**Kick-off: code inspection machine for vaccine bottles**

Vaccine packers must record every bottle's 2D code and tie it to its box and carton. Hand scanning can't keep up. We need an automatic inspection machine that stands between labeller and packer, reads each bottle and removes those it can't read.

**Duty**
- Main bottle: 100 ml plastic, 50 mm across, 110 mm high, 0.12 kg filled, cap 24 mm. 500 a minute.
- Other round bottles, with change parts: 25 to 70 mm across, 50 to 170 mm high, up to 0.6 kg, at 300 a minute. One fitter changes over within an hour.
- The code may face any way when a bottle arrives. Each result must stay with its bottle. Rejects leave without stopping the line.
- The operator needs a screen, a keyboard and a hand scanner for cartons.

**Neighbours**
- Bottles travel 875 mm above the floor on 82.6 mm wide slat chain.
- They arrive from the right, on a lane 755 mm in front of the cabinet. They leave at the left, turning toward the operator onto the packer's lane, about 0.85 m left of the cabinet's centre.
- Supply: 400 V three-phase with neutral, 2.7 kW at most; air at 6 bar.

**Limits**
- The cabinet, with all that is fixed to its walls, fits a bay 1.5 m wide and 1.3 m deep. Only conveyors and operator station may stand outside it. Nothing is higher than 2.1 m.
- 850 kg with conveyors.
- Room at 15 to 30 °C; surfaces near bottles are wiped daily with disinfectant.

**Safety**
- Guards to ISO 13857, interlocks to ISO 14119.
- The main rotating parts stand still within 0.4 s of a stop, even if their drive fails to brake.

**Business**
- 40 machines a year, build cost at most €45,000. Processes and suppliers are open.

---

**Showing every label to one reader**

500 bottles a minute is one every 0.12 s, with the code facing anywhere. I size for 600, so that the machine can catch up after a stop.

Six fixed readers round a straight lane would avoid turning the bottles. At my guess of €2,500 each they take a third of the build cost. Side belts that spin bottles on a straight lane are cheap, but bottles slip and the order is no longer certain. A turret holds each bottle at a known station and turns it in front of one reader, so I take that.

Twelve stations on a 198 mm radius stand 103.7 mm apart along the arc, which leaves 32 mm between 70 mm bottles. Sixteen at that pitch need a 264 mm radius and four more heads. They would lengthen the reading time, but I already have enough. Two eight-pocket stars of 132 mm radius have the same pitch and pass bottles in and out.

Spinning tables under the bottles would need a clamping head above each one as well. I hang the bottles by their caps instead, with one spindle per station and the label in full view. Twelve spindle servos would need a slip ring and take too much of the budget. A 32 mm wheel on each spindle rolls on a fixed rubber track instead. The ratio is 2 × 198/32 − 1 = 11.4, so 60° of turret gives 1.9 turns at any line speed. At 500 a minute that lasts 0.24 s, or 28 frames at 120 a second. The bottle slips in its cup until it has caught up with the spindle; at a friction of 0.3 that costs the main one about 0.2 turn, to be tested.

An 18 mm bellows at −0.55 bar pulls 254 mm² × 0.055 = 14 N and seats the cap in a stainless cup. At 600 a minute the sideways pull on the main bottle is 0.12 × 5.24² × 0.198 = 0.65 N. About 65 mm below the seat that is 42 N mm, or 69 while the turret stops in 0.15 s, and the seat, which bears 11 mm out on the cap, resists with (14 − 1.2) × 11 = 141 N mm. A 0.6 kg bottle at 300 a minute, with its centre 100 mm down, gives about 81 against 89 N mm, and about 220 in such a stop. That fails, so heavy bottles need a wider cup.

A 0.8 mm restrictor in each cup passes about 0.3 m³/h. Nine empty heads leak 2.7 m³/h, and the 8 m³/h pump moves 8 × 0.45 = 3.6 at that vacuum. A port disc turning on an acetal seat switches the heads, so nothing electric turns.

**Lifting the heads, and setting their height**

Each head must rise over the front, between outfeed and infeed. A ring cam lifts it 26 mm over 57° ramps, about 16° at their steepest. A spring of 1.16 N/mm holds the roller down with 46 to 77 N. The roller sits 56 mm off the head's axis, so from the spring the two bushes, 155 mm apart between their middles, each take 77 × 56/155 = 28 N. PTFE-lined bushes add only a few newtons of friction. An acetal fork beside the roller takes the ramp's side force.

For other bottle heights the whole upper rotor moves. Columns beside the turret would need a bridge over its top, in the way whenever the heads are serviced, so a 30 mm post rises through the hollow main shaft and carries cam, track and rotor. It goes 65 mm down and 85 mm up, for bottles 45 to 195 mm high. At the top the sleeve that drives the rotor still covers its whole key. At the bottom the rotor clears the shaft by 21 mm.

An M16 screw under the deck lifts about 70 kg: 700 N × 7.35 mm × 0.22 = 1.1 N m, against 2 from a positioning drive. Its lead angle of 2.5° is well below the friction angle, so it locks itself. The screw stands 50 mm off the post, and that moment puts about 58 N on guides 600 mm apart.

**Stopping in 0.4 s**

I add up about 4 kg m² at the turret shaft, still to be tested. If the inverter doesn't brake, the contactors drop after 0.2 s and leave 0.2 s. That needs 4 × 5.24/0.2 = 105 N m. A 0.75 kW motor through a 10:1 worm and 99/36 gears gives 5.1 × 27.5 × 0.82 = 115 N m, and its 5 N m spring brake gives 138 N m plus friction. The inverter's normal stop in 0.15 s takes 140 N m, within the motor's peak of 170; a 0.55 kW motor would peak at 170 × 0.55/0.75 = 125, or 125/0.82 = 152 as friction helps it to brake, which is too thin over 140 for an untested inertia. With 1.1 kW the machine would pass its supply limit: motors, pump, fan and 24 V supply now add up to 2.13 kW, or about 2.7 kW with losses.

Pinion and bull gear are C45. The star gears are acetal and need no oil. A limiter slips at 20 N m, which is 152 N at the teeth, or 152/(25 × 4 × 0.42) = 3.6 MPa. With 30 K of warming they grow 132 × 0.00011 × 30 = 0.44 mm in radius and use 0.32 mm of backlash, so I cut them thin for 0.6 mm in all.

**Keeping bottles in order, from queue to flap**

A feed screw takes in touching bottles and spreads them from 52 mm to the star's 103.7 mm pitch. Its servo follows the turret 12:1, so timing is set electronically. The outfeed chain runs at 270 × 0.254 = 69 m/min, which spaces bottles 114 mm apart even at 600 a minute. The air-driven flap has 100 ms per bottle and needs 25 ms each way. It knocks rejects through a 150 mm gap in the rear rail into a pan. One photo eye times it and another checks what has passed.

The cross conveyor's 5.6 N m is 136 N at the sprocket. When thirteen 0.6 kg bottles queue, the chain slides under them as well as on its strips: at a friction of 0.25 that takes (2 × 77 + 19) × 0.25 = 43 N.

The infeed gearmotor only fits at the entry end, so it pushes its short chain. Its idler must keep it tighter than the (2 × 24 + 7) × 0.25 = 14 N that four 0.6 kg bottles and the chain drag, or the top run buckles; that is to be tested.

**Forty cabinets a year**

Castings and mould tools don't pay at 40 machines. The frame is sawn 304 tube, welded; panels and side plates are laser-cut; shafts and heads are turned. I brush or tumble cut edges that hands meet. The feed screw's changing groove would take four-axis milling, so it is sintered in nylon, as are the pendant's corners. Star plates and guides are routed acetal.

The deck is 20 mm mild steel under a 1.5 mm stainless skin for wiping, and all three housing seats are bored in one set-up. As a beam over 980 mm it sags about 0.35 mm under 250 kg. At 15 mm it would sag 0.84, and 30 mm adds 77 kg.

An electrical cabinet beside the machine that opens to the front would be some 800 mm wide and overfill the bay, and a 480 mm backplate on top would reach 2.18 m. The electrics therefore hang under the deck. Screen, keyboard and scanner hang on a swivel arm, with the screen's cables inside it and in a duct behind the front cover. Most conveyor cables enter through the floor sheet.

The deck is built aside with shafts, drive, jack and electrical panel, then lowered into the frame with 4 mm clear each side. Stars, reader and conveyors follow, then the rotor, drum, glass, pendant and roof. If the deck must come out, four M8 screws free the arm, and four more the plate under it. The roof, on twelve M5 screws, must come off too. A nipple outside the collar greases the main bearings.

**Check against the brief**

- 500 a minute: met by the drives, which reach 600. Reading and rejection at that rate are to be tested.
- Code facing any way: met by calculation for the main bottle, with about 1.7 turns where one is enough. A 0.6 kg bottle 70 mm across would make only about 0.9 at 300 a minute, so the wider cup must also turn it with more grip. Results: not shown yet. Two bottles spin before the reader at once, so how each code is assigned by its place in the picture and the turret's angle has to be worked out. Rejects leave with the line running, by the flap.
- Other bottles at 300 a minute: the slowest conveyor passes 34 m/min ÷ 70 mm = 490. The heads' travel covers heights of 45 to 195 mm. Heights, diameters and the 0.6 kg load are to be tested as a whole, since their change parts, with the wider cup, are still to be drawn.
- Changeover within an hour: to be tested. Height is set from the screen and each cup comes off by one screw. The guides must be changed before the heads go right down, and taller bottles also need other lane guards. The outfeed's stop button sits on the front left post, since on a guard a changeover would take it off.
- Operator's screen, keyboard and scanner: met.
- Neighbours: conveying height, chain width and infeed lane met. Outfeed corner missed: the rails lead onto the packer's lane, but my chain's end reaches 23 mm into the space of the packer's chain. The conveyor must become some 40 mm shorter, with a plate to bridge the gap. Its gearmotor then comes to where the first rail upright stands, so new places for the uprights and a hold for the plate have to be worked out.
- Supply: 400 V and 6 bar met; 2.7 kW is just reached by estimate, without reserve, and is to be tested.
- Bay: met, 1.28 × 1.15 m over isolator, stop button and handles. Height: met, 1.87 m at the lamp.
- Mass: about 720 kg by estimate, to be weighed.
- Temperature and wiping: backlash met by calculation; how warm drives and PLC get in the base, with 30 °C outside and a 105 m³/h fan, has to be worked out; disinfectant to be tested.
- Stop in 0.4 s: 0.35 s by calculation with a failed inverter, which leaves 0.05 s for contactors and brake to act. If their delays add up to more, the safety relay's 0.2 s must be cut; to be tested.
- ISO 14119: missed. All eight doors and both service panels have coded switches, still to be tested, but only magnets hold the doors. A hand at 1.6 m/s gets 0.56 m in within 0.35 s, and the stars turn about 0.1 m behind the front doors. Their gears turn as close behind the front service panel, so doors and service panels need locks that hold until the turret stands still. How they grip the glass, and what tells them safely that the turret stands, has to be worked out.
- ISO 13857: missed. The entry tunnel is 200 mm long where 850 is asked, and the outfeed opening is only about 275 mm from its star. A coupling slips at 1.5 N m, 60 N at the screw's full crest, which limits the harm but doesn't replace the distance. The entry tunnel must grow to 850 mm, over the cross conveyor and its front corner. Its shape round the corner, and a window for the photo eye that looks in above the rail, have to be worked out. The outfeed needs one of 850 − 275 = 575 mm outside the wall, round the corner over the packer's lane, where its room is still to be checked. From above a hand could reach the smooth drum lid, so a fixed roof of 2 mm stainless sheet closes the cabinet. It weighs 18 kg and is screwed on, so that the drum can still be lifted off for work on the heads. With the heads right up, about 65 mm stay free under it.
- €45,000: not costed; parts and shop hours must be priced before release. One reader, the friction track, acetal gears and tool-free processes serve it.

**Still to be drawn**

The model that follows doesn't have these yet:

- Needed before release: both tunnels, the locks on doors and service panels, and the shorter outfeed conveyor with its plate.
- Can follow with the change parts: the wider cup.

design.py (build123d, millimetres) builds the pieces and their assembly, and ends with product, the parts list, where each made piece names the folder of its shop programs. Its other words: bodies: what moves as one, the first standing still; joins: how the copies of a body hold; joints: a tree, each at 0 in the pose drawn; stops: copies that meet at the end of a range; loops: pins that close a linkage; couples: gears, screws, belts and cables; followers: pushed along until they touch; springs: their two ends; cables: drawn only; order: each copy with the way it comes from, and how far; show: about six seconds of the product at work; limbs: a latch, tab or flap that bends as part of its piece; yearly: how many are made in a year; spec: the ratings, loads, sizes and flows of such a product; drives: what moves each axis; tools: tool points with their payload. Part 1 of 6:

FILE: design.py
"""Rotary code-reading machine for round bottles: a 12-station turret between two star wheels, in a glazed cabinet.

Bottles run from right to left. x is to the right, y back from the cabinet's front face, z up from the floor.
Pieces that stand on the deck or hang under it have their heights from the deck's top face.
"""

import math
from contextlib import contextmanager
from functools import partial

from build123d import *


# ---- Cabinet
WIDTH, DEPTH = 1100, 1060
FLOOR_GAP, DECK, TOP = 100, 700, 1700
POST_W, TUBE, RAIL_H, SILL_H = 80, 40, 50, 60
TUBE_WALL, TUBE_R = 4, 5
FOOT_PLATE_T, CAP_T, SHEET = 16, 3, 1.5
EDGE_BREAK = 0.3  # on laser-cut edges that a hand meets
BAY_X = WIDTH / 2 - POST_W  # half the clear width between the posts
INNER_X = WIDTH / 2 - TUBE  # half the clear width between the side rails
SIDE_BAY = DEPTH - 2 * TUBE
POST_Z = FLOOR_GAP + FOOT_PLATE_T
COVER_X = 295  # edge of the broad cover
FRONT_MIDDLE = (COVER_X - BAY_X) / 2
DUCT_X, DUCT_Y, DUCT_Z = 400, 35, 1560  # cable duct behind the broad cover
POST_EXIT_X, POST_EXIT_Z = 20, 550  # cables leave the front posts inside the base
FLOOR_Z, FLOOR_T = 140, 2
FLOOR_HOLES = [(-440, 150), (-440, 80), (440, 150), (440, 230), (440, 950)]
GROMMET_D, GLAND_HOLE, CABLE_HOLE, POST_HOLE = 40, 40.2, 24, 12
FLOOR_EARTH, PANEL_EARTH = (330, 950), (200, 150)  # earth studs; on a panel from its middle, along and down
DECK_T, DECK_GAP = 20, 4  # the gap to the welded frame is sealed
UNDER = -SHEET - DECK_T  # underside of the deck plate
BEARER, BEARER_T, BEARER_L, BEARER_HOLE = 40, 5, 70, 14  # the hole takes up the weldment's scatter
BEARER_X, BEARER_Y = 490, (105, 530, 955)
PANEL_W, PANEL_H, PANEL_FLANGE = 934, 486, 30
PEG_X, PEG_Y = 300, 18  # pegs that hold a service panel's lower edge
LATCH_X, LATCH_Z = 291, 598
PANEL_STOP_H, PANEL_SWITCH_DROP, PANEL_SWITCH_PITCH = 32, 21, 36  # the service panels' safety switches, under the deck rails
VENT, VENT_HOLE, VENT_SCREWS, VENT_T = 204, 177, 190, 6  # filter fan and outlet filter
VENTS = {"right": (350, 110), "left": (-350, -120)}  # from the side panel's middle, along and down: in low, out high
SIDE_PANEL_W, SIDE_PANEL_H, SIDE_PANEL_D = 1050, 590, 15
SIDE_BOSSES = [(y, z) for y in (-330, 330) for z in (FLOOR_GAP + SILL_H / 2, DECK - RAIL_H / 2)]
ISOLATOR_Z, ISOLATOR_PITCH, ISOLATOR_H, ISOLATOR_D = 830, 90, 110, 70  # on the outer side of the rear right post
LAMP_Z, STOP_Z, STOP_PITCH, STOP_BOX, STOP_DEPTH = 1667, 905, 44, 60, 44
HIGH_STOP_Z = 976  # further stop buttons, over the isolator and on the front left post
ROOF_T, ROOF_SCREWS = 2, (-300, 0, 300)  # the screws from the middle of each top rail

# ---- Glazing
GLASS, GLASS_OUT, GLASS_EDGE, DOOR_GAP = 8, 5, 8, 4
DOOR_TOP, DOOR_LOW, SIDE_DOOR_LOW = 1645, 705, 1010
HINGE_Z, SIDE_HINGE_Z = (790, 1560), (1062, 1560)
LANE_STEP, LANE_HINGE_Z = (120, 1075), (1130, 1560)  # the doors over the conveyors step up to pass a bottle 190 high
HINGE_PIN, HINGE_SCREW, DOOR_SWING = (-2, -8), 30, 120
HANDLE_Z, HANDLE_PITCH, HANDLE_IN, HANDLE_OUT, HANDLE_D, HANDLE_R = 1175, 90, 48, 32, 8, 12
CATCH_PITCH, CLIP_T, CLIP_IN = 40, 0.8, 16
CODE_DROP, CODE_H = 13, 13  # each door's coded actuator lies 2 under the switch
GLASS_HOLE, GLASS_BUSH_T = 8, 1
PANE_Y, PANE_L, PANE_H, PANE_CLAMP = 622, 785, 295, 280  # fixed panes under the side doors

# ---- Bottle path. Feed screw with its block and hood, lane guards, rails, stars, guides and cups suit one bottle; the sets for others, up to 80 x 190, are left out
BOTTLE_D, BOTTLE_H, CAP_D, CAP_H = 50, 110, 24, 7
BASE_Z = 875  # conveying height
LEVEL = BASE_Z - DECK
STATIONS, POCKETS = 12, 8
MODULE, BULL_TEETH, STAR_TEETH, PINION_TEETH, BACKLASH = 4, 99, 66, 36, 0.15
STAR_BACKLASH = 0.45  # the acetal gears grow in the warm base
PITCH_R, STAR_R = MODULE * BULL_TEETH / 2, MODULE * STAR_TEETH / 2
TRANSFER = 42  # the stars stand this far ahead of the turret's cross axis
LINE_Y = 105  # infeed and outfeed conveyor
STAR_DX = (PITCH_R + STAR_R) * math.cos(math.radians(TRANSFER))
STAR_Y = LINE_Y + STAR_R
TURRET_X, TURRET_Y = 110, STAR_Y + (PITCH_R + STAR_R) * math.sin(math.radians(TRANSFER))
FIRST_STATION = 28
STATION_ANGLES = [FIRST_STATION + k * 360 / STATIONS for k in range(STATIONS)]

# ---- Drive under the deck
PINION_Y = TURRET_Y + MODULE * (BULL_TEETH + PINION_TEETH) / 2
GEAR_Z, GEAR_T = -100, 25
HOUSING_D, HOUSING_BORE, HOUSING_RIM, HOUSING_FLANGE, HOUSING_BOLTS = 150, 112, 200, 16, 89
HOUSING_Z, SEAL_T, SEAL_SHAFTS = (-70, 56), 12, (90, 80)  # a seal at each end keeps the grease in
GREASE_ANGLE, GREASE_Z, GREASE_REACH = 30, 8, 36  # the nipple feeds the room between the bearings, and stands out of the collar
UPPER_CUP_Z, LOWER_CUP_Z, TAPER_T = 16, -29, 26.25  # bearing 30214
SHAFT_FOOT, SHAFT_COLLAR, SHAFT_TOP, COLUMN_D = -120, 58, 450, 55
STAR_HOUSING_D, STAR_HOUSING_BOLTS, STAR_HOUSING_Z, STAND_BOLTS = 80, 50, (-50, 127), 35.5
WHEEL_BOLTS, CLAMP_RING_T = 40, 4  # on the star gears and the stars
DRIVE_PLATE_Z, DRIVE_PLATE_T = -155, 15
PILLARS, DOWELS = [(-235, 12), (235, 12), (-100, 342), (100, 342)], [(-205, 95), (205, 95)]
DOWEL_D, DOWEL_SLOT_L = 12, 14  # the drive plate takes one dowel in a reamed hole, and the other in a slot that points at it
REDUCER_BOLTS, WORM_Y, WORM_Z = 47.5, -63, -85
HOME_R, TRIP_R, PULLER_R = 170, 50, 56
SENSOR_Z = (-133, -133, GEAR_Z - 10)  # a tripped clutch drops its disc from 5 to 3 above its sensor; the home target passes at 2
SINK, LIFT = 65, 85  # the heads go this far down and up, for bottles from 45 to 195 high
POST_D, POST_BORE, POST_FOOT, POST_SHOULDER, POST_TOP = 30, 12, -330, 543, 640
POST_KEY_Z, POST_GUIDE_BOLTS, POST_NUT, POST_NUT_H = -181, 36, 24, 12
POST_TURN, POST_GUIDE_TOP = 90, -122  # the post's slot and key face the rear
JACK_Y, JACK_TOP, JACK_RODS, JACK_ARM_Z, JACK_ARM_T = -50, -185, 70, -315, 20  # the jack stands beside the post, whose bore passes the vacuum hose
BRIDGE_Z, BRIDGE_T, JACK_DRIVE_H, JACK_DRIVE_PIN = -427, 15, 90, -22  # the height drive hangs under the bridge, on its torque pin
PUMP_SPOT, PUMP_FEET = (422, 655), (112, 160)  # the vacuum pump, on the floor sheet

# ---- Turret
COLLAR_R, COLLAR_H, COLLAR_SCREWS, COLLAR_TURN = 122, 56, (22, 48), 280
COLLAR_ARC = (5.5, 365)  # the band's ends meet in an open seam beside its front screws
COLLAR_POST_D, COLLAR_POSTS = 18, (COLLAR_TURN, COLLAR_TURN - 180)
STAY_DISC_T, STAY_HUB_TOP, STAY_KEY_Z = 6, 92, 75  # the collar's lid turns with the shaft, and carries the stays
STAY_Z = SHAFT_COLLAR + STAY_DISC_T
DISC_Z, DISC_T, DISC_R, ROTOR_BOLTS = 540, 20, 238, 50
SLEEVE_FOOT, SLEEVE_KEY_Z = 310, 420  # the keyed sleeve that turns the rotor at any height
STAY_R, STAYS, STAY_D, STAY_BORE, STAY_TOP, STAY_ROD_D, STAY_FOOT = 100, 6, 16, 11, 440, 10, 240  # telescopic rods that steady the rotor
STAY_PLUG_H = 6
CAM_Z, CAM_LOW, CAM_LIFT, CAM_R, CAM_BOLTS = 625, 645, 26, (136, 148), 123
CAM_FLANGE, CAM_DWELL, CAM_RAMP = 8, 2, 57  # half the top dwell and each ramp, in degrees from the front
ROLLER_D = 19
ROLLER_Z = CAM_LOW + ROLLER_D / 2
HEAD_D, HEAD_FOOT, HEAD_COLLAR, HEAD_TOP, HEAD_BORE = 25, 375, 430, 724, 11
CIRCLIP_Z, CIRCLIP_D, CIRCLIP_T = 718, 23.9, 1.2  # DIN 471 25 x 1.2 keeps a head in its guide until its roller is in
GUIDE_SPIGOT, GUIDE_BOLTS, GUIDE_TOP, PIN_D, OVERRUN = 34, 25, 715, 14, 2
HEAD_BUSH_D, HEAD_BUSH_L = 28, 20
FORK_X, FORK_W, FORK_T, FORK_TOP, FORK_BOLTS = 40, 50, 15, 704, 16  # the fork stands beside the cam, this far from the head's axis
STUD_L, STUD_SEAT = 20, 10  # a KR19's stud, and its plain part
CARRY, CUP_RECESS, CUP_D, CUP_TOP, CUP_SCREW_Z = 2, 6, 32, 327, 318  # a bottle hangs by its cap, this far above the conveying height
CUP_SEAT = LEVEL + CARRY + BOTTLE_H
SUCKER_D, SUCKER_STROKE, NIPPLE_H, RESTRICTOR = 18, 5, 4, 0.8  # 14 N at -0.55 bar draws the cap against the cup's seat
SPINDLE_D, SPINDLE_BORE, SPINDLE_Z, SPINDLE_BEARING = 10, 4, (305, 748), (19, 5)  # bearing 6800
SPIN_WHEEL_D, SPIN_SCREW_Z, UNION_Z = 32, 730, 15
TRACK_Z, TRACK_T, TRACK_ARC, TRACK_LEAD = 734, 12, (120, 192), 6  # the wheels roll on it from 126 to 186 degrees: 1.9 turns of a bottle
TRACK_RUBBER, TRACK_SQUEEZE, TRACK_POSTS, TRACK_HUB_R = 8, 0.6, 54, 64
TRACK_R, SPIN_RATIO = PITCH_R - SPIN_WHEEL_D / 2 + TRACK_SQUEEZE, 2 * PITCH_R / SPIN_WHEEL_D - 1
SEAT_T, PORT_R, PORT_D, SLOT_W = 6, 30, 4, 6  # the vacuum valve, on the track plate
VACUUM_ARC, VENT_ARC = (-47, 206), (221, 250)  # a head sucks from 14 degrees before the infeed star, and is vented 5 before the outfeed star
PORT_DISC_D, PORT_DISC_T, PORT_SIDE, LEAF_W, LEAF_TURN, LEAF_SCREWS = 90, 16, 9, 24, 45, 15
PORT_DISC_Z = TRACK_Z + TRACK_T + SEAT_T
DRUM_R, DRUM_Z, DRUM_H, LID_T = 250, 350, 493, 2
DRUM_POST_R, DRUM_POSTS = 222, 4

# ---- Stars and guides
STAR_TIP, POCKET_D, POCKET_FLARE, STAR_T, STAR_Z = 136, 50.6, 25, 10, (178, 242)  # feed screw and stripper run between the two plates
STAR_SEAT = 196  # the hub's face for the shaft's end washer
GUIDE_IN, GUIDE_OUT, GUIDE_Z, GUIDE_T = STAR_R + BOTTLE_D / 2 + 1.5, 190, 200, 30
GUIDE_POST_R, STAND_Z, STAND_T, DEAD_T = 179, STAR_HOUSING_Z[1], 6, 3
GUIDE_START = {-1: 262, 1: 270}  # by side, outfeed and infeed
GUIDE_POSTS = {-1: (270, 298, 326), 1: (298, 326, 354)}
DEAD_PINS = {-1: (275, 312, 350), 1: (300, 325, 350)}
DEAD_END = {-1: 57, 1: -6}  # the dead plate reaches this far past the star's axis; the infeed chain carries a bottle right into its pocket
DEAD_OVER = {-1: 8, 1: 18}  # and so many degrees under the heads, while their vacuum falls or builds
READER_X, READER_Y, READER_Z, READER_YAW, READER_TILT = -258, 520, 252, -8, 28

# ---- Conveyors: x from the driven shaft to the idler, z from these shafts
CHAIN_W, CHAIN_R, SLAT_T, SLAT_PITCH, WHEEL_R, SPROCKET_TEETH = 82.6, 47, 4, 25.4, 37, 10
AXIS_Z = BASE_Z - CHAIN_R
BED_IN, BED_T, BED_LOW, BED_TOP, BED_END = 43, 4, -58, 38, 42
BED_OUT = BED_IN + BED_T
BED_BOLTS, SPACER_D, SPACER_Z, CLEAT_Z, CLEAT_HOLE, TRANSFER_Z, TRANSFER_PITCH = 24, 16, -8, -45, 28, 25, 50
CLEAT_FRONT, CLEAT_CROSS = (26, 46), (26, 76)  # a cleat's screws from its corner, in the front conveyor and in the cross conveyor
RETURNS = {"Outfeed": (180, "Short"), "Cross": (170, "Long"), "Front": (190, "Short")}  # where the return strips begin; before them the chain hangs free
RETURN_L, RETURN_W, RETURN_Z, RETURN_END, RETURN_RAMP = {"Short": 340, "Long": 680}, 20, -52, 35, 30
LANE, FENCE_T, FENCE_Z, FENCE_H, FENCE_ROD_Z = 28, 3, 58, 45, 80
CURL_R = 28  # a corner's inner rail; the outer one is concentric with it, a lane's width away
BEND, CURL, FLARE, OUT_CURL = (-CURL_R - 2 * LANE, 80), (CURL_R, 45), (CURL_R, 30), (36, 76)  # rail ends: radius and angle
INFEED_LANE, INFEED_RAIL_T, RAIL_GIVE = BOTTLE_D / 2 + 1, 1.2, 2.5  # the rail that holds a bottle in the feed screw; its free end gives, in degrees
UPRIGHT_T, SADDLE_Z, LEG_Z, LEG_PLATE_T, LEG_OFFSET = 8, -67, 100, 12, 20
FOOT_SPREAD = 400  # the front conveyor's leg stands on two feet
TIE_Z, SLOTTED_Z = (22, -28), (-23, 22)  # spacers that stand in pairs; the slot in the front conveyor's uprights
TIE_CLEAT_W, TIE_CLEAT_T, TIE_CLEAT_Z = 40, 6, (-46, -26)  # the cleat between machine and line
TAKE_UP = {"Outfeed": 4, "Infeed": 6, "Cross": 4, "Front": 6}  # each idler's slots
BAR_GROOVES, GROOVE_W, GROOVE_D = (-7, 7), 3, 1
GEARMOTORS = {"Grey": (18, 6, 37.5), "Blue": (14, 5, 32.5), "In-line": (14, 5, 32.5)}  # hollow output, its key, radius of four M6
OUTPUT_D, OUTPUT_KEY_Z, OUTPUT_SCREW_Z = 28, -BED_OUT - 30, 6 - BED_IN
LIP_ROOM, LIP_DEPTH, TRANSFER_T, TRANSFER_W, TRANSFER_TIP = (30, 46), 2, 1.5, 80, 17.5
CROSS_X, FRONT_Y, END_GAP = 702, -755, 10
OUT_X, IN_X, CROSS_Y, FRONT_X = -785, CROSS_X - BED_OUT - END_GAP - CHAIN_R, 262, 635  # the driven shafts
OUT_L, IN_L, FRONT_L = 571, 228, 596  # each chain closes with whole links and a little sag
CROSS_L = CROSS_Y - FRONT_Y - BED_OUT - END_GAP - CHAIN_R
OUT_STANDS, OUT_FRONT, OUT_REAR, OUT_STRIPPER = (350, 520), (78, 303, 482), (78, 262), (459, 482)
OUT_SCREWS = [(0, -32), (0, -51)]
IN_STANDS, IN_RAIL = (IN_X - BEARER_X, 168), (IN_X - CROSS_X + LANE + CURL_R, 240)
CROSS_LEGS, CROSS_UPRIGHTS, CROSS_SPACER = (224, 856), (320, 815), 100
FRONT_LEG, FRONT_NEAR, FRONT_FAR, FRONT_TIES, FRONT_HOLE = 500, (73, 545), (270, 545), (130, 328), (270, 10)
GUARD_END, GUARD_SCREWS = 69, [(-49, 22), (-49, -40)]
EYES, EYE_WINDOW = [(680, 120), (735, FENCE_ROD_Z)], 22
REJECT_X, REJECT_Y, REJECT_PITCH, REJECT_SWING, REJECT_GAP = 440, -56, 19, 20, 150  # the flap's axis, and the gap in the rear rail past it
FLAP_T, FLAP_X, FLAP_Z, FLAP_ROOM = 2, (-80, -12), (51, 101), 2.3  # the blade lies on the lane's side of the front rail, which is set back for it
FLAP_EDGE, FLAP_BEVEL = 0.3, 4  # its leading edge is ground to a ramp, so that it doesn't trip the good bottles
REJECT_BLOCK_Z, REJECT_BLOCK_T, ACTUATOR_H, ACTUATOR_HUB = (-60, 20), 22, 40, 50
OUT_EYES = (OUT_STANDS[1], 130)  # one times the flap, the other checks what passed it
OUT_BEND = 2 * LANE + FLAP_ROOM + OUT_CURL[0]  # the rear rail follows the front one round the corner, onto the next machine's conveyor
OUT_TAIL, QUEUE_EYE, QUEUE_STAND = 220, 195, 20  # there it carries the queue eye, 590 past the reject gap; a stop adds 510 to the queue
PAN_SPOT, PAN_W, PAN_L, PAN_H = (-432, 331), 176, 325, 150  # for the rejects
VALVE_T, VALVE_X, VALVE_Z, VALVE_PITCH = 16, 172, -38, 24
WASHER_T, EYE_WASHER_T = 1.6, 2  # the thicker one holds an eye's bracket 0.5 clear of the wear strip's lip
SCREW_Y, SCREW_Z, SERVO_X = -40, 87, -153  # the feed screw's axis and its servo's flange, on the infeed conveyor
SCREW_X, SCREW_L, SCREW_NOSE, SCREW_DEPTH, CORE_D = -60, 266, 14, 11, 14
SCREW_ROOT = -SCREW_Y - INFEED_LANE
SCREW_LEADS = (BOTTLE_D + 2, 2 * math.pi * STAR_R / POCKETS)  # from the queue's pitch to the star's
LEAD_IN, SPEED_UP = 100, (90, 210)  # along the screw the crest rises, and then the lead grows
BEAM_Y, BEAM_T, BEAM_H, BEAM_END, TAIL_T = -69, 10, 40, 226, 16  # the beam that carries the screw, and its tail bearing
BEAM_FOOT, BEAM_BOLTS, TAIL_SCREWS = (41, 81), [(50, TIE_Z[0]), (50, TIE_Z[1]), (72, SPACER_Z)], 12
SCREW_PLATE_T, COUPLING_Z, COUPLING_D = 6, (8, 62), 28
SERVO_BOLTS, SERVO_FLANGE, SERVO_L, SERVO_SHAFT, SERVO_ELBOW = 35, 7, 75, 35, 130
HOOD_T, HOOD_X, HOOD_FRONT, HOOD_Z, HOOD_SCREWS, TUNNEL_L = 2, (-146, 52), 53, (50, 174), (-100, 20), 200  # over screw and corner
HOOD_FLOOR_T, HOOD_FLOOR_Y = 3, -33  # its floor reaches over the chain's edge
WALL_X, WALL_T, WALL_END, WALL_H, WALL_SCREW_X = 545, 3, 228, 378, 530  # guards round the conveyors in the side walls
WALL_OPENINGS = {-1: [(158, 55, 178), (140, 170, 292)], 1: [(190, 66, 303)]}  # by side: how far back, and from what height to what
WALL_SCREWS = (14, 42, 320, 360)
APRON_X, APRON_Y, APRON_H, APRON_SCREWS = -161, 20, 178, (90, 150)

# ---- Pendant: from the top of the case, on its swivel
PENDANT_X, PENDANT_Y, PENDANT_Z = 420, -440, 1482
CASE_W, CASE_H, CASE_D, BEZEL = 440, 364, 80, 45
BAR_WALL, BAR_FACE, TENON_L, FRONT_LIP, REAR_RIM = 2.5, 3, 16, 8, 28  # the computer goes in through the wider rear opening
OPEN_W, OPEN_H = CASE_W - 2 * BEZEL, CASE_H - 2 * BEZEL
SCREEN_W, SCREEN_H = 338, 270  # 17 inch, 5:4
PC_W, PC_H = 366, 302
GRIP_OUT, GRIP_Y, GRIP_D, GRIP_L, GRIP_HOLDER_H = 48, -18, 18, 262, 40
COUPLING_BOLTS, VESA, COVER_SCREW_IN = 30, 100, 20
PENDANT_SWING, STOP_LUG, STOP_GROOVE, STOP_GROOVE_H = 300, 20, (30, 38), 4  # in the coupling a lug of so many degrees runs in a groove, whose ends stop it
TRAY_W, TRAY_D, TRAY_T, CHEEK_T, NOSE_D, NOSE_H = 416, 245, 3, 12, 30, 41
TRAY_BOLTS = [(x, y) for x in (-150, 150) for y in (-24, 24)]
KEYBOARD_SPOT, MOUSE_SPOT = (-68, -180), (148, -180)
TRAY_EXIT, TRAY_HOLE_Y = (85, 0), -85  # cable holes
MAT_X, MAT_R, MAT_RISE = -12, 22, 38
CHEEK_SCREWS, NOSE_SCREWS = [(-20, -19), (-200, -19)], [(-TRAY_D - 14, -6), (-TRAY_D - 14, -30)]
HOLSTER_Z, HOLSTER_X, HOLSTER_Y, HOLSTER_T, HOLSTER_SCREWS = -177, 44, 26, 2, (6, 24)
CASE_STOP_X, CASE_STOP_Z, CASE_STOP_T, CASE_STOP_FOOT = 166, -120, 2, 34  # a stop button behind the case's right edge, from the case's middle
CASE_STOP_BOLTS, CASE_STOP_HOLE = [(142, CASE_STOP_Z + dz) for dz in (-18, 18)], (180, -50)
ARM_X, ARM_Y, ARM_PLATE, ARM_PLATE_T, ARM_BOLTS = 496, 62, 128, 10, 50
ARM_SEAT_T, ARM_SEAT_BOLTS, ARM_RAIL_BOLTS = 16, [(-12, -42), (34, -42)], [(34, 0), (34, 42)]  # the plate is bolted on, and comes off to free the deck
ARM_FOOT = TOP + ARM_PLATE_T
ARM_REACH = math.hypot(ARM_X - PENDANT_X, ARM_Y - PENDANT_Y)
ARM_YAW = -math.degrees(math.atan2(ARM_X - PENDANT_X, ARM_Y - PENDANT_Y))
ARM_W, ARM_H, ARM_WALL, SOCKET_WALL, ARM_Z = 50, 60, 5, 6, 65
SOCKET_PLAY = 0.8  # over the tube's width and height, for its tolerance and coat; the screws draw it against one wall
BEAM_IN, DROP_Z, DROP_L, SOCKET_X, SOCKET_SCREWS = 45, 20, 240, 15, (16, 51)

# ---- Electrical panel
BACKPLATE_Y, BACKPLATE_W, BACKPLATE_H, BACKPLATE_T, BACKPLATE_BOLTS = 880, 800, 480, 4, (-300, 0, 300)
DIN_Z, DIN_L, DIN_SCREWS = (-120, -455), 720, (-345, 0, 345)
DRIVES_Z, DRIVE_PITCH = -300, 164
DRIVES = [("Turret inverter", 305), ("Conveyor inverter", 225), ("Conveyor inverter", 145), ("Conveyor inverter", 65), ("Conveyor inverter", -15),
          ("Servo drive", -180), ("Braking resistor", 370), ("Air service unit", -320)]
MODULES = [("Main breaker", 290), ("Drive breakers", 200), ("Contactor", 105), ("Contactor", 50), ("Power supply", -30), ("Safety relay", -90),
           ("PLC", -190), ("Ethernet switch", -300)]

# ---- Standard sizes
THREAD_PITCH = {3: 0.5, 4: 0.7, 5: 0.8, 6: 1, 8: 1.25, 10: 1.5, 12: 1.75, 16: 2}
TAP_DRILL = {3: 2.5, 4: 3.3, 5: 4.2, 6: 5, 8: 6.8, 10: 8.5, 12: 10.2, 16: 14}
CLEAR = {3: 3.4, 4: 4.5, 5: 5.5, 6: 6.6, 8: 9, 10: 11, 12: 13.5}
KEYS = {5: (5, 3), 6: (6, 3.5), 8: (7, 4), 10: (8, 4), 14: (9, 5.5)}  # DIN 6885, by width: height, depth in the shaft

X, Y, Z, NX, NY, NZ = (1, 0, 0), (0, 1, 0), (0, 0, 1), (-1, 0, 0), (0, -1, 0), (0, 0, -1)
CUT, ON_BASE = Mode.SUBTRACT, (Align.CENTER, Align.CENTER, Align.MIN)
SS, SS303, STEEL, C45, ALU, ALU_PROFILE, POM, BRONZE = ("stainless steel 304", "stainless steel 303", "mild steel S235", "steel C45",
                                                         "aluminium 6061-T6", "aluminium 6063-T6", "acetal (POM)", "phosphor bronze")
BRUSHED, ANODISED, WHITE, BLACK, ARM_PAINT = "brushed stainless steel", "aluminium", "white plastic", "black plastic", "#d9d9dc paint"

PIECES, MAKERS, FEATURES = {}, {}, []


def made(name, material, finish=BRUSHED, **more):
    """Enters a piece that the shop makes."""
    def enter(make):
        PIECES[name], MAKERS[name] = {"folder": name.lower().replace(" ", "_").replace("-", "_"), "material": material, "finish": finish, **more}, make
        return make
    return enter


def bought(name, sold_as, material=None, finish=None, grams=None, **more):
    """Enters a standard part, or one part of a unit that is sold as such."""
    def enter(make):
        words = {"bought": sold_as, "material": material, "finish": finish, "grams": grams, **more}
        PIECES[name], MAKERS[name] = {k: v for k, v in words.items() if v}, make
        return make
    return enter


def with_features(make):
    """A piece, and the list of its turned profile, holes, threads and keyways."""
    FEATURES.clear()
    return make(), list(FEATURES)


# ---- Features
def polar(r, angle, *z):
    return (r * math.cos(math.radians(angle)), r * math.sin(math.radians(angle)), *z)


def bolt_circle(r, count, z, first=0):
    return [polar(r, first + k * 360 / count, z) for k in range(count)]


def outline(points, plane=Plane.XY):
    """A sketch through corner points; a third number rounds that corner."""
    with BuildSketch(plane) as sketch:
        with BuildLine():
            Polyline(*[p[:2] for p in points], close=True)
        make_face()
        for radius in {p[2] for p in points if len(p) > 2}:
            spots = [Vector(*p[:2]) for p in points if p[2:] == (radius,)]
            fillet([v for v in sketch.vertices() if any((Vector(v) - s).length < 1e-6 for s in spots)], radius)
    return sketch.sketch


def prism(points, axis, span, mode=Mode.ADD):
    """An outline in (y, z), (x, z) or (x, y), drawn along the third axis."""
    plane = {X: Plane.YZ.offset(span[0]), Y: Plane.XZ.offset(-span[0]), Z: Plane.XY.offset(span[0])}[axis]
    extrude(outline(points, plane), amount=span[1] - span[0], dir=axis, mode=mode)


def block(xs, ys, zs, r=0, axis=Z, mode=Mode.ADD):
    """A box between limits, with the edges along axis rounded."""
    us, vs, span = {X: (ys, zs, xs), Y: (xs, zs, ys), Z: (xs, ys, zs)}[axis]
    corners = [(us[0], vs[0]), (us[1], vs[0]), (us[1], vs[1]), (us[0], vs[1])]
    prism([(*c, r) if r else c for c in corners], axis, sorted(span), mode)


def both(size):
    return (-size / 2, size / 2)


def rounds(d, spots, along, length, mode=Mode.ADD):
    with Locations(*[Plane(origin=s, z_dir=along) for s in spots]):
        Cylinder(d / 2, length, align=ON_BASE, mode=mode)


def turn(points, edge=0.5, axis=Axis.Z):
    """Revolves a half section (r, z). Square outer corners get a chamfer; a third number gives one corner another size."""
    sense = sum(a[0] * b[1] - b[0] * a[1] for a, b in zip(points, points[1:] + points[:1]))
    section = []
    for before, here, after in zip(points[-1:] + points, points, points[1:] + points[:1]):
        p, size = Vector(*here[:2]), here[2] if len(here) > 2 else edge
        a, b = Vector(*before[:2]) - p, Vector(*after[:2]) - p
        square = abs(a.normalized().dot(b.normalized())) < 1e-6 and b.cross(a).Z * sense > 0
        size = min(size, 0.4 * a.length, 0.4 * b.length)
        if square and here[0] and size > 0.1:
            section += [tuple(p + a.normalized() * size)[:2], tuple(p + b.normalized() * size)[:2]]
        else:
            section.append(here[:2])
    FEATURES.append({"kind": "profile", "points": section})
    revolve(outline(section, Plane.XZ if axis == Axis.Z else Plane.XY), axis)


def stepped(outside, inside=None):
    """The half section of a stepped piece, from lists that alternate height, diameter, height ..."""
    def side(row):
        return [p for z0, d, z1 in zip(row[::2], row[1::2], row[2::2]) for p in ((d / 2, z0), (d / 2, z1))]
    return side(outside) + side(inside or [outside[0], 0, outside[-1]])[::-1]


def drill_points(d, spots, along, depth):
    with Locations(*[Plane(origin=Vector(s) + Vector(along) * depth, z_dir=along) for s in spots]):
        Cone(d / 2, 0, 0.3 * d, align=ON_BASE, mode=CUT)


def holes(d, spots, along, depth, blind=False, fit=False):
    """Plain holes; a fit is reamed or bored."""
    rounds(d, spots, along, depth, CUT)
    if blind:
        drill_points(d, spots, along, depth)
    FEATURES.extend({"kind": "hole", "d": d, "at": s, "along": along, "depth": depth, "blind": blind, "fit": fit} for s in spots)


def countersinks(m, spots, along, depth):
    """Clearance holes that take the head of an ISO 10642 screw flush."""
    head = HEADS["Countersunk screw"][1][m][0]
    rounds(CLEAR[m], spots, along, depth, CUT)
    with Locations(*[Plane(origin=s, z_dir=along) for s in spots]):
        Cone(head / 2, m / 2, (head - m) / 2, align=ON_BASE, mode=CUT)
    FEATURES.extend({"kind": "hole", "d": CLEAR[m], "sunk": head, "at": s, "along": along, "depth": depth, "blind": False, "fit": False} for s in spots)


def tapped(m, spots, along, depth, blind=False, pitch=None):
    """Tapped holes, plain at the major diameter; a blind one is drilled three pitches deeper."""
    core, pitch = (m - pitch, pitch) if pitch else (TAP_DRILL[m], THREAD_PITCH[m])
    rounds(m, spots, along, depth, CUT)
    if blind:
        rounds(core, spots, along, depth + 3 * pitch, CUT)
        drill_points(core, spots, along, depth + 3 * pitch)
    FEATURES.extend({"kind": "tapped", "d": m, "pitch": pitch, "core": core, "at": s, "along": along, "depth": depth, "blind": blind} for s in spots)


def thread(m, at, along, length, pitch=None):
    """An outside thread on a shank that is drawn plain."""
    FEATURES.append({"kind": "thread", "d": m, "pitch": pitch or THREAD_PITCH[m], "at": at, "along": along, "depth": length})


def slot_on_side(width, length, z, floor, reach):
    """A round-ended slot along z, cut from +x down to the radius floor."""
    with BuildSketch(Plane.YZ.offset(floor)) as slot:
        with Locations((0, z)):
            SlotOverall(length, width, rotation=90)
    extrude(slot.sketch, amount=reach - floor + 1, mode=CUT)
    FEATURES.append({"kind": "slot", "width": width, "length": length, "z": z, "floor": floor, "reach": reach})


def dowel_slot(width, length, at, t):
    """A slot along x through a plate that lies on z = 0; its flanks are milled to a fit."""
    with BuildSketch() as slot:
        with Locations(at):
            SlotOverall(length, width)
    extrude(slot.sketch, amount=t, mode=CUT)
    FEATURES.append({"kind": "dowel slot", "outline": slot.sketch.wire(), "depth": t})


def keyseat(width, length, z, d):
    slot_on_side(width, length, z, d / 2 - KEYS[width][1], d / 2)


def keyway(width, d, span, play=0):
    reach = d / 2 + KEYS[width][0] - KEYS[width][1] + 0.3
    block((0, reach), both(width + play), span, mode=CUT)
    FEATURES.append({"kind": "keyway", "width": width + play, "to": reach, "span": span})


def cut_edges(sheet, t):
    """The outline on both sides of a flat, folded or rolled sheet."""
    sides = [f for f in sheet.faces() if f.geom_type != GeomType.CONE and 2 * f.area / f.outer_wire().length > t]
    edges = [e for f in sides for e in f.outer_wire().edges()]
    return [e for e in edges if sum(e.is_same(other) for other in edges) == 1]


def break_edges(sheet, edges):
    """Edges that are brushed back after cutting."""
    FEATURES.append({"kind": "broken edges", "blank": sheet})
    chamfer(edges, EDGE_BREAK)


def sector(r0, r1, a0, a1):
    with BuildSketch() as sketch:
        with BuildLine():
            outer, inner = CenterArc((0, 0), r1, a0, a1 - a0), CenterArc((0, 0), r0, a0, a1 - a0)
            Line(outer @ 0, inner @ 0)
            Line(outer @ 1, inner @ 1)
        make_face()
    return sketch.sketch


def tube(w, h, span, axis, wall=TUBE_WALL):
    """Rectangular tube about the origin."""
    for less, mode in ((0, Mode.ADD), (wall, CUT)):
        a, b = both(w - 2 * less), both(h - 2 * less)
        block(*{X: (span, a, b), Z: (a, b, span)}[axis], TUBE_R - less, axis, mode)


def channel(width, depth, t, at=0):
    """A folded U: the outside of its web lies at `at`, its legs reach `depth` from there, either way."""
    w, s = width / 2, math.copysign(t, depth)
    return [(-w, at + depth), (-w, at, 2 * t), (w, at, 2 * t), (w, at + depth), (w - t, at + depth), (w - t, at + s, t), (t - w, at + s, t), (t - w, at + depth)]


def angle(corner, a, b, t):
    """A folded L from its outer corner; the legs reach a and b, either way."""
    (u, v), tu, tv = corner, math.copysign(t, a), math.copysign(t, b)
    return [(u + a, v), (u, v, 2 * t), (u, v + b), (u + tu, v + b), (u + tu, v + tv, t), (u + a, v + tv)]


def swapped(points):
    return [(p[1], p[0], *p[2:]) for p in points]


def gear_teeth(teeth, backlash=BACKLASH):
    """Involute spur teeth, 20 degrees, with a tooth on +x."""
    pitch_r, pressure = MODULE * teeth / 2, math.radians(20)
    base, root, tip = pitch_r * math.cos(pressure), pitch_r - 1.25 * MODULE, pitch_r + MODULE

    def half(r):
        roll = math.acos(min(base / r, 1))
        return math.degrees((math.pi * MODULE / 2 - backlash) / (2 * pitch_r) + math.tan(pressure) - pressure - math.tan(roll) + roll)

    edges, step, flank = [], 360 / teeth, (root, (root + tip) / 2, tip)
    for a in (k * step for k in range(teeth)):
        edges += [Edge.make_three_point_arc(*(polar(r, a + s * half(r)) for r in flank)) for s in (-1, 1)]
        edges.append(Edge.make_three_point_arc(*(polar(tip, a + s * half(tip)) for s in (-1, 0, 1))))
        edges.append(Edge.make_three_point_arc(polar(root, a + half(root)), polar(root, a + step / 2), polar(root, a + step - half(root))))
    return Face(Wire(edges))


# ======== Standard parts
HEADS = {"Cap screw": ("ISO4762", {4: (7, 4, 3), 5: (8.5, 5, 4), 6: (10, 6, 5), 8: (13, 8, 6), 10: (16, 10, 8), 12: (18, 12, 10)}),
         "Button screw": ("ISO7380", {3: (5.7, 1.65, 2), 4: (7.6, 2.2, 2.5), 5: (9.5, 2.75, 3), 6: (10.5, 3.3, 4), 8: (14, 4.4, 5)}),
         "Countersunk screw": ("ISO10642", {4: (8.96, 2.48, 2.5), 5: (11.2, 3.1, 3), 6: (13.44, 3.72, 4), 8: (17.92, 4.96, 5)}),
         "Set screw": ("ISO4026", {4: (4, 0, 2), 5: (5, 0, 2.5), 6: (6, 0, 3), 8: (8, 0, 4), 12: (12, 0, 6)})}  # head diameter, head height, key


def make_screw(kind, m, length):
    d, h, key = HEADS[kind][1][m]
    head = {"Cap screw": [(m / 2, 0), (d / 2, 0), (d / 2, 0.9 * h), (0.45 * d, h), (0, h)],
            "Button screw": [(m / 2, 0), (d / 2, 0), (d / 2, 0.15 * h), (0.45 * d, 0.4 * h), (0.35 * d, 0.75 * h), (0.24 * d, h), (0, h)],
            "Countersunk screw": [(m / 2, -h), (d / 2, 0), (0, 0)], "Set screw": [(m / 2, 0), (0, 0)]}[kind]
    with BuildPart() as screw:
        turn([(0, -length), (0.4 * m, -length), (m / 2, 0.6 * THREAD_PITCH[m] - length), *head], 0)
        with BuildSketch(Plane.XY.offset(head[-1][1])):
            RegularPolygon(key / 2, 6, major_radius=False)
        extrude(amount=-0.5 * m if kind != "Button screw" else -0.35 * m, mode=CUT)
    return screw.part


def screw(kind, m, length):
    name = f"{kind} M{m}x{length}"
    bought(name, f"{HEADS[kind][0]} M{m}x{length}", finish="stainless steel")(partial(make_screw, kind, m, length))
    return name


cap, button, countersunk, grub = (partial(screw, kind) for kind in HEADS)


@bought("Tapping screw", "TAPPING 3.5x13", finish="stainless steel")
def make_tapping_screw():
    with BuildPart() as part:
        turn([(0, -13), (0.35, -13), (1.75, -10.2), (1.75, 0), (3.3, 0), (3.3, 1.7), (2.25, 2.9), (0, 2.9)], 0)
    return part.part


def make_ring(bore, d, height, edge=0):
    with BuildPart() as ring:
        turn(stepped([0, d, height], [0, bore, height]), edge)
    return ring.part


def make_rod(d, length):
    with BuildPart() as rod:
        Cylinder(d / 2, length, align=ON_BASE)
    return rod.part


def make_nut(m, flats, height, pitch=None):
    with BuildPart() as nut:
        with BuildSketch():
            RegularPolygon(flats / 2, 6, major_radius=False)
        extrude(amount=height)
        tapped(m, [(0, 0, 0)], Z, height, pitch=pitch)
    return nut.part


def make_lock_nut(m, flats, hexagon, height):
    with BuildPart() as nut:
        add(make_nut(m, flats, hexagon))
        turn(stepped([hexagon, 0.94 * flats, height], [hexagon, m, height]))
    return nut.part


@bought("Dome nut", "DIN1587 M8", finish="stainless steel")
def make_dome_nut():
    with BuildPart() as nut:
        with BuildSketch():
            RegularPolygon(6.5, 6, major_radius=False)
        extrude(amount=6.4)
        Cylinder(6.15, 9.8, align=ON_BASE)
        with Locations((0, 0, 9.8)):
            Sphere(6.15, arc_size1=0, align=ON_BASE)
        rounds(8, [(0, 0, 0)], Z, 9.6, CUT)
    return nut.part


bought("Washer M6", "ISO7089 M6", finish="stainless steel")(partial(make_ring, 6.4, 12, WASHER_T))
bought("Large washer M6", "extra large washer 6.6 x 22 x 2 to ISO 7094", SS, "stainless steel")(partial(make_ring, 6.6, 22, EYE_WASHER_T))
bought("Washer M10", "ISO7089 M10", finish="stainless steel")(partial(make_ring, 10.5, 20, 2))
bought("Nut M5", "ISO4032 M5", finish="stainless steel")(partial(make_nut, 5, 8, 4.7))
bought("Nut M6", "ISO4032 M6", finish="stainless steel")(partial(make_nut, 6, 10, 5.2))
bought("Lock nut M4", "ISO10511 M4", finish="stainless steel")(partial(make_lock_nut, 4, 7, 3.2, 5))
bought("Lock nut M6", "ISO7040 M6", finish="stainless steel")(partial(make_lock_nut, 6, 10, 5.2, 7))
bought("Lock nut M8", "ISO7040 M8", finish="stainless steel")(partial(make_lock_nut, 8, 13, 6.8, 9.2))
bought("Thin nut M10", "ISO4035 M10", finish="stainless steel")(partial(make_nut, 10, 16, 5))
bought("Nut M12", "ISO4032 M12", finish="stainless steel")(partial(make_nut, 12, 18, 10.8))
bought("Nut M16", "ISO4032 M16", finish="stainless steel")(partial(make_nut, 16, 24, 14.8))
bought("Thin nut M12x1", "hex lock nut M12x1", "brass", "nickel", 3)(partial(make_nut, 12, 17, 4, 1))
bought("Thin nut M18x1", "hex lock nut M18x1", "PBT-GF30", BLACK, 2)(partial(make_nut, 18, 24, 5, 1))
bought("Gland nut", "hex lock nut M40x1.5", "PA6", "grey plastic", 10)(partial(make_nut, 40, 50, 9.5, 1.5))
bought("Thin nut M22x1", "hex lock nut M22x1", "brass", "nickel", 4)(partial(make_nut, 22, 26, 4, 1))
bought("Post nut", "thin prevailing-torque nut M24x1.5", SS, "stainless steel", 60)(partial(make_nut, POST_NUT, 36, POST_NUT_H, 1.5))

for number, (bore, outside, width) in {"6800": (SPINDLE_D, *SPINDLE_BEARING), "6205": (25, 52, 15), "6206": (30, 62, 16)}.items():
    race, sold_as = round(bore + 0.32 * (outside - bore), 1), f"BEARING {number}" if number != "6206" else "ball bearing 6206-2RS, 30 x 62 x 16"
    steel = "bearing steel 100Cr6" if number == "6206" else None
    bought(f"Bearing {number} inner ring", sold_as, steel, "steel")(partial(make_ring, bore, race, width, 0.3))
    bought(f"Bearing {number} outer ring", sold_as, steel, "steel")(partial(make_ring, race + 0.6, outside, width, 0.3))


def make_flanged_bush(bore, d, length, flange, t, over=0.04):
    """A sintered bush is sold over size, for a press in an H7 bore."""
    with BuildPart() as bush:
        turn(stepped([t - length, d + over, 0, flange, t], [t - length, bore, t]), 0.4)
    return bush.part


bought("Stay bush", "flanged sintered bush 10 x 13 x 10, flange 16 x 1.5", "sintered bronze", "bronze", 4)(partial(make_flanged_bush, 10.06, 13, 10, 16, 1.5))
bought("Glass bush", "nylon shoulder washer for M4, shank 7.9 x 3.5, flange 11 x 1", "PA6", WHITE)(partial(make_flanged_bush, 4.2, 7.9, 4.5, 11, GLASS_BUSH_T, 0))
bought("Jack bush", "flanged sintered bush 12 x 18 x 12, flange 24 x 3", "sintered bronze", "bronze", 15)(partial(make_flanged_bush, 12, 18, 12, 24, 3))
bought("Post bush", "flanged sintered bush 30 x 38 x 30, flange 46 x 4", "sintered bronze", "bronze", 98)(partial(make_flanged_bush, 30, 38, 30, 46, 4))


def make_key(width, length):
    """It lies along z on x = 0, and stands out toward +x."""
    with BuildPart() as key:
        with BuildSketch(Plane.YZ):
            SlotOverall(length, width, rotation=90)
        extrude(amount=KEYS[width][0])
    return key.part


def key(width, length):
    name = f"Key {width}x{length}"
    bought(name, f"round-ended shaft key {width} x {KEYS[width][0]} x {length} to DIN 6885", C45, "steel")(partial(make_key, width, length))
    return name


def make_grommet(hole, lip, bore, wall):
    with BuildPart() as grommet:
        turn(stepped([-2, lip, 0, hole, wall, lip, wall + 2], [-2, bore, wall + 2]), 0)
    return grommet.part


for name, hole, lip, bore, wall in (("Grommet", GROMMET_D, 43, 30, FLOOR_T), ("Cable grommet", CABLE_HOLE, 26, 18, TUBE_WALL),
                                    ("Case grommet", CABLE_HOLE, 26, 18, BAR_FACE), ("Post grommet", POST_HOLE, 13.5, 7, TUBE_WALL), ("Back grommet", POST_HOLE, 13.5, 7, 2)):
    bought(name, f"rubber grommet for a {hole} hole in a wall of {wall}, bore {bore}", "rubber", "black rubber")(partial(make_grommet, hole, lip, bore, wall))


def make_gland(m, flats, hexagon, height, entry, bore):
    with BuildPart() as gland:
        with BuildSketch():
            RegularPolygon(flats / 2, 6, major_radius=False)
        extrude(amount=hexagon)
        turn([(0, -entry), (m / 2, -entry), (m / 2, 1), (0.48 * flats, 1), (0.48 * flats, 0.7 * height), (bore / 2 + 2, height), (0, height)], 0)
        rounds(bore, [(0, 0, -entry)], Z, entry + height, CUT)
        thread(m, (0, 0, 0), NZ, entry, 1.5)
    return gland.part


bought("Deck gland", "cable gland M20 x 1.5 with a reducing seal, cable 5 to 9 mm, nylon, IP68", "PA6", "grey plastic", 13)(partial(make_gland, 20, 25, 6.5, 27, 8, 8))
bought("Floor gland", "cable gland M40 x 1.5 with a split seal for several cables, nylon", "PA6", "grey plastic", 80)(partial(make_gland, 40, 53, 11, 46, 14, 32))


@bought("Earth stud", "weld stud M6 x 10, ISO 13918 PT, stainless", SS, "stainless steel")
def make_earth_stud():
    with BuildPart() as stud:
        turn(stepped([0, 7.5, 1, 6, 10]), 0)
        thread(6, (0, 0, 10), NZ, 8.5)
    return stud.part


LUG_END = (21.5, 0, 2)  # where its wire leaves


@bought("Earth lug", "tinned copper cable lug for an M6 stud and 2.5 mm2 wire", "copper", "tin", 1.2)
def make_earth_lug():
    with BuildPart() as lug:
        Cylinder(6, 0.8, align=ON_BASE)
        block((0, 12), both(4), (0, 0.8))
        rounds(4.9, [LUG_END], NX, 10.5)
        holes(6.4, [(0, 0, 0)], Z, 0.8)
    return lug.part

def make_foot_stud(m, length, flats):
    with BuildPart() as stud:
        turn([(0, 3), (6, 3), (9, 8), (9, 14), (5, 19), (5, 24), (m / 2, 24), (m / 2, 33 + length), (0, 33 + length)], 1)
        with BuildSketch(Plane.XY.offset(24)):
            RegularPolygon(flats / 2, 6, major_radius=False)
        extrude(amount=9)
        thread(m, (0, 0, 33), Z, length)
    return stud.part


def make_foot_base(d):
    with BuildPart() as base:
        turn([(0, 0), (d / 2, 0), (d / 2, 5), (d / 2 - 3, 8), (17, 15), (14, 18), (5.9, 18), (9.05, 14), (9.05, 8), (6.05, 3), (0, 3)], 1)
    return base.part


bought("Foot stud", "levelling foot M16 x 100, base 80", SS, "stainless steel", 200)(partial(make_foot_stud, 16, 100, 22))
bought("Foot base", "levelling foot M16 x 100, base 80", "PA6-GF30", BLACK, 65)(partial(make_foot_base, 80))
bought("Leg foot stud", "levelling foot M12 x 80, base 70", SS, "stainless steel", 100)(partial(make_foot_stud, 12, 80, 19))
bought("Leg foot base", "levelling foot M12 x 80, base 70", "PA6-GF30", BLACK, 50)(partial(make_foot_base, 70))


@bought("Bottle", "100 ml vaccine bottle, filled and capped", "PP", WHITE, 115, prop=True)
def make_bottle():
    r, neck = BOTTLE_D / 2, BOTTLE_H - CAP_H
    with BuildPart() as bottle:
        revolve(outline([(0, 0), (r, 0, 4), (r, 78, 13), (9.5, 91, 4), (9.5, neck), (0, neck)], Plane.XZ), Axis.Z)
        rounds(22, [(0, 0, neck - 8)], Z, 2)  # neck ring
        rounds(21, [(0, 0, neck - 4)], Z, 4)  # crimp seal
    return bottle.part


@bought("Bottle cap", "100 ml vaccine bottle, filled and capped", "PP", "#1d5fc4 plastic", 2, prop=True)
def make_bottle_cap():
    with BuildPart() as lid:
        turn(stepped([BOTTLE_H - CAP_H, CAP_D, BOTTLE_H]), 1)
    return lid.part


# ======== Cabinet
def post(side=0, z=0, pitch=0, front=True, cap_t=CAP_T):
    """A corner post; three carry the lamp or a stop button on their outer side, and its cable inside."""
    with BuildPart() as part:
        tube(POST_W, TUBE, (0, TOP - cap_t - POST_Z), Z)
        if side:
            holes(POST_HOLE, [(-POST_EXIT_X * side, TUBE / 2, POST_EXIT_Z - POST_Z)], NY, TUBE_WALL)
            tapped(4, [(side * POST_W / 2, 0, z - POST_Z + dz) for dz in both(pitch)], (-side, 0, 0), TUBE_WALL)
            holes(10, [(side * POST_W / 2, 0, z - POST_Z)], (-side, 0, 0), TUBE_WALL)
            if front:
                tapped(5, [(side * (WALL_SCREW_X - BAY_X - POST_W / 2), TUBE / 2, DECK + h - POST_Z) for h in WALL_SCREWS], NY, TUBE_WALL)
            else:
                tapped(4, [(side * POST_W / 2, 0, ISOLATOR_Z - POST_Z + dz) for dz in both(ISOLATOR_PITCH)], (-side, 0, 0), TUBE_WALL)
    return part.part


@made("Rear post", SS)
def make_rear_post():
    return post()


@made("Supply post", SS)
def make_supply_post():  # it stands turned half round
    return post(-1, HIGH_STOP_Z, STOP_PITCH, front=False)


@made("Lamp post", SS)
def make_lamp_post():  # it carries the outfeed's stop button too, whose cable comes up outside
    with BuildPart() as part:
        add(post(-1, LAMP_Z, 30))
        tapped(4, [(-POST_W / 2, 0, HIGH_STOP_Z - POST_Z + dz) for dz in both(STOP_PITCH)], X, TUBE_WALL)
    return part.part


@made("Stop post", SS)
def make_stop_post():
    return post(1, STOP_Z, STOP_PITCH, cap_t=ARM_SEAT_T)


def rail(length, height, catch=None, pegs=False, duct=False, bolts=()):
    with BuildPart() as part:
        tube(TUBE, height, both(length), X)
        if catch is not None:
            tapped(4, [(catch + dx, -8, -height / 2) for dx in both(CATCH_PITCH)], Z, TUBE_WALL)
            tapped(5, [(x, 0, height / 2) for x in ROOF_SCREWS], NZ, TUBE_WALL)  # a top rail carries the roof
        if pegs:
            tapped(4, [(x, PEG_Y - TUBE / 2, height / 2) for x in (-PEG_X, PEG_X)], NZ, TUBE_WALL)
        if duct:
            holes(CABLE_HOLE, [(DUCT_X, 0, height / 2)], NZ, height)
        if bolts:
            holes(CLEAR[8], [(x, 0, height / 2) for x in bolts], NZ, height)
    return part.part


@made("Sill", SS)
def make_sill():
    return rail(2 * BAY_X, SILL_H, pegs=True)


@made("Side sill", SS)
def make_side_sill():
    return rail(SIDE_BAY, SILL_H)


@made("Front deck rail", SS)
def make_front_deck_rail():
    return rail(2 * BAY_X, RAIL_H, duct=True)


@made("Rear deck rail", SS)
def make_rear_deck_rail():
    return rail(2 * BAY_X, RAIL_H)


@made("Side deck rail", SS)
def make_side_deck_rail():
    return rail(SIDE_BAY, RAIL_H)


@made("Front top rail", SS)
def make_front_top_rail():
    return rail(2 * BAY_X, RAIL_H, catch=FRONT_MIDDLE)


@made("Rear top rail", SS)
def make_rear_top_rail():
    return rail(2 * BAY_X, RAIL_H, catch=0)


@made("Left top rail", SS)
def make_left_top_rail():
    return rail(SIDE_BAY, RAIL_H, catch=0)


@made("Right top rail", SS)
def make_right_top_rail():
    return rail(SIDE_BAY, RAIL_H, catch=0, bolts=[ARM_Y + y - DEPTH / 2 for _, y in ARM_RAIL_BOLTS])


@made("Mullion", SS)
def make_mullion():
    with BuildPart() as part:
        tube(TUBE, TUBE, (0, TOP - RAIL_H - DECK), Z)
    return part.part


@made("Foot plate", SS)
def make_foot_plate():
    with BuildPart() as part:
        block(both(POST_W), both(TUBE), (0, FOOT_PLATE_T), TUBE_R)
        tapped(16, [(0, 0, FOOT_PLATE_T)], NZ, FOOT_PLATE_T)
    return part.part


@made("Post cap", SS)
def make_post_cap():
    with BuildPart() as part:
        block(both(POST_W), both(TUBE), (0, CAP_T), TUBE_R)
    return part.part


@made("Deck bearer", SS)
def make_deck_bearer():
    with BuildPart() as part:
        prism([(0, 0), (BEARER, 0), (BEARER, BEARER_T), (BEARER_T, BEARER_T), (BEARER_T, BEARER), (0, BEARER)], X, both(BEARER_L))
        holes(BEARER_HOLE, [(0, INNER_X - BEARER_X, 0)], Z, BEARER_T)
    return part.part


@made("Floor sheet", SS)
def make_floor_sheet():
    with BuildPart() as part:
        block(both(2 * INNER_X), (TUBE, DEPTH - TUBE), (0, FLOOR_T), 2)
        holes(GLAND_HOLE, [(x, y, 0) for x, y in FLOOR_HOLES], Z, FLOOR_T)
        holes(CLEAR[6], about(PUMP_SPOT, PUMP_BOLTS), Z, FLOOR_T)
    return part.part


@made("Broad cover", SS)
def make_broad_cover():
    with BuildPart() as part:
        block((0, WIDTH / 2 - COVER_X - 2), (0, TOP - DECK - 2), (0, SHEET), 1)
        for z in HINGE_Z:
            block((-5, 24), (z - DECK - 27, z - DECK + 27), (0, SHEET), 1.5, mode=CUT)
        break_edges(part.part, part.faces().sort_by(Axis.Z)[-1].outer_wire().edges())
    return part.part


@made("Duct back", SS)
def make_duct_back():
    with BuildPart() as part:
        block((0, BAY_X - COVER_X - TUBE), (0, TOP - RAIL_H - DECK), (0, FLOOR_T))
        holes(GROMMET_D, [(DUCT_X - COVER_X - TUBE, DUCT_Z - DECK, 0)], Z, FLOOR_T)
    return part.part


ROOF_SPOTS = [(x, y) for x in ROOF_SCREWS for y in (TUBE / 2, DEPTH - TUBE / 2)] + [(x, DEPTH / 2 + y) for x in both(WIDTH - TUBE) for y in ROOF_SCREWS]


@made("Roof", SS)
def make_roof():  # notched round the arm's plate
    with BuildPart() as part:
        block(both(WIDTH), (0, DEPTH), (0, ROOF_T), TUBE_R)
        block((ARM_X - ARM_PLATE / 2 - 2, WIDTH), (-TUBE, ARM_Y + ARM_PLATE / 2 + 2), (0, ROOF_T), mode=CUT)
        holes(CLEAR[5], [(*p, 0) for p in ROOF_SPOTS], Z, ROOF_T)
        break_edges(part.part, cut_edges(part.part, ROOF_T))
    return part.part


@made("Panel stop", SS)
def make_panel_stop():
    with BuildPart() as part:
        block(both(200), (0, 4), (-PANEL_STOP_H, 0))
        tapped(4, [(x, 0, -PANEL_SWITCH_DROP) for x in both(PANEL_SWITCH_PITCH)], Y, 4)
    return part.part


@bought("Panel switch", "coded magnetic safety switch 50 x 22 x 13, two channels, 24 V", "PA6-GF30", "red plastic", 30)
def make_panel_switch():
    with BuildPart() as switch:
        block(both(50), (-13, 0), both(22), 2, Y)
        holes(CLEAR[4], [(x, -13, 0) for x in both(PANEL_SWITCH_PITCH)], Y, 13)
        holes(8, [(x, -13, 0) for x in both(PANEL_SWITCH_PITCH)], Y, 5)
    return switch.part


@bought("Panel magnet", "coded magnet 50 x 22 x 13 for a safety switch", "PA6-GF30", "red plastic", 25)
def make_panel_magnet():  # bonded on, so that it can't be taken off to cheat the switch
    with BuildPart() as magnet:
        block(both(50), both(22), (0, 13), 2)
    return magnet.part


@made("Panel boss", SS)
def make_panel_boss():
    with BuildPart() as part:
        turn(stepped([0, 16, SIDE_PANEL_D - SHEET]))
        tapped(6, [(0, 0, SIDE_PANEL_D - SHEET)], NZ, SIDE_PANEL_D - SHEET)
    return part.part


def pan(w, h, depth, t):
    """A sheet on z = 0 with its four edges folded up; the corners are relieved."""
    prism(channel(w, depth, t), Y, both(h - 4 * t - 1))
    prism(channel(h, depth, t), X, both(w - 4 * t - 1))


@made("Service panel", SS)
def make_service_panel():
    with BuildPart() as part:
        pan(PANEL_W, PANEL_H, PANEL_FLANGE, SHEET)
        holes(22.5, [(x, FLOOR_GAP + SILL_H + PANEL_H / 2 - LATCH_Z, 0) for x in (-LATCH_X, LATCH_X)], Z, SHEET)
        holes(7.5, [(x, PANEL_H / 2, PEG_Y) for x in (-PEG_X, PEG_X)], NY, SHEET)
        block((DUCT_X - 16, DUCT_X + 16), (-PANEL_H / 2 - 1, 3 - PANEL_H / 2), (7, PANEL_FLANGE + 5), 3, Y, CUT)  # passes the duct's cables
    return part.part


VENT_SPOTS = [(x, y) for x in both(VENT_SCREWS) for y in both(VENT_SCREWS)]


def side_panel(face):
    with BuildPart() as part:
        pan(SIDE_PANEL_W, SIDE_PANEL_H, SIDE_PANEL_D, SHEET)
        holes(CLEAR[6], [(y, (FLOOR_GAP + DECK) / 2 - z, 0) for y, z in SIDE_BOSSES], Z, SHEET)
        block(*[[c + d for d in both(VENT_HOLE)] for c in VENTS[face]], (0, SHEET), 2, mode=CUT)
        holes(CLEAR[4], [(VENTS[face][0] + x, VENTS[face][1] + y, 0) for x, y in VENT_SPOTS], Z, SHEET)
        break_edges(part.part, cut_edges(part.part, SHEET))
    return part.part


@made("Left panel", SS)
def make_left_panel():
    return side_panel("left")


@made("Right panel", SS)
def make_right_panel():
    return side_panel("right")


def make_vent(fan):  # its louvres stand on z < 0; filter mat and impeller are left out
    with BuildPart() as vent:
        block(both(VENT), both(VENT), (-VENT_T, 0), 6)
        block(both(VENT_HOLE - 1), both(VENT_HOLE - 1), (0, 24), 3)
        block(both(VENT_HOLE - 7), both(VENT_HOLE - 7), (0, 24), mode=CUT)
        if fan:
            block(both(VENT_HOLE - 1), both(VENT_HOLE - 1), (24, 27), 3)
            block(both(120), both(120), (27, 85), 6)
            rounds(114, [(0, 0, 24)], Z, 58, CUT)
            with Locations((0, 0, 83.5)):
                with GridLocations(0, 10, 1, 9):
                    Box(90, 6, 3, mode=CUT)
        with Locations((0, 0, -VENT_T / 2)):
            with GridLocations(0, 12, 1, 14):
                Box(VENT_HOLE - 15, 7, VENT_T, mode=CUT)
        holes(CLEAR[4], [(*p, 0) for p in VENT_SPOTS], NZ, VENT_T)
    return vent.part


bought("Filter fan", "filter fan 230 V 19 W, 105 m3/h, for a cut-out of 177, IP54", "ABS V0", "grey plastic", 800)(partial(make_vent, True))
bought("Outlet filter", "outlet filter for a cut-out of 177, IP54", "ABS V0", "grey plastic", 280)(partial(make_vent, False))
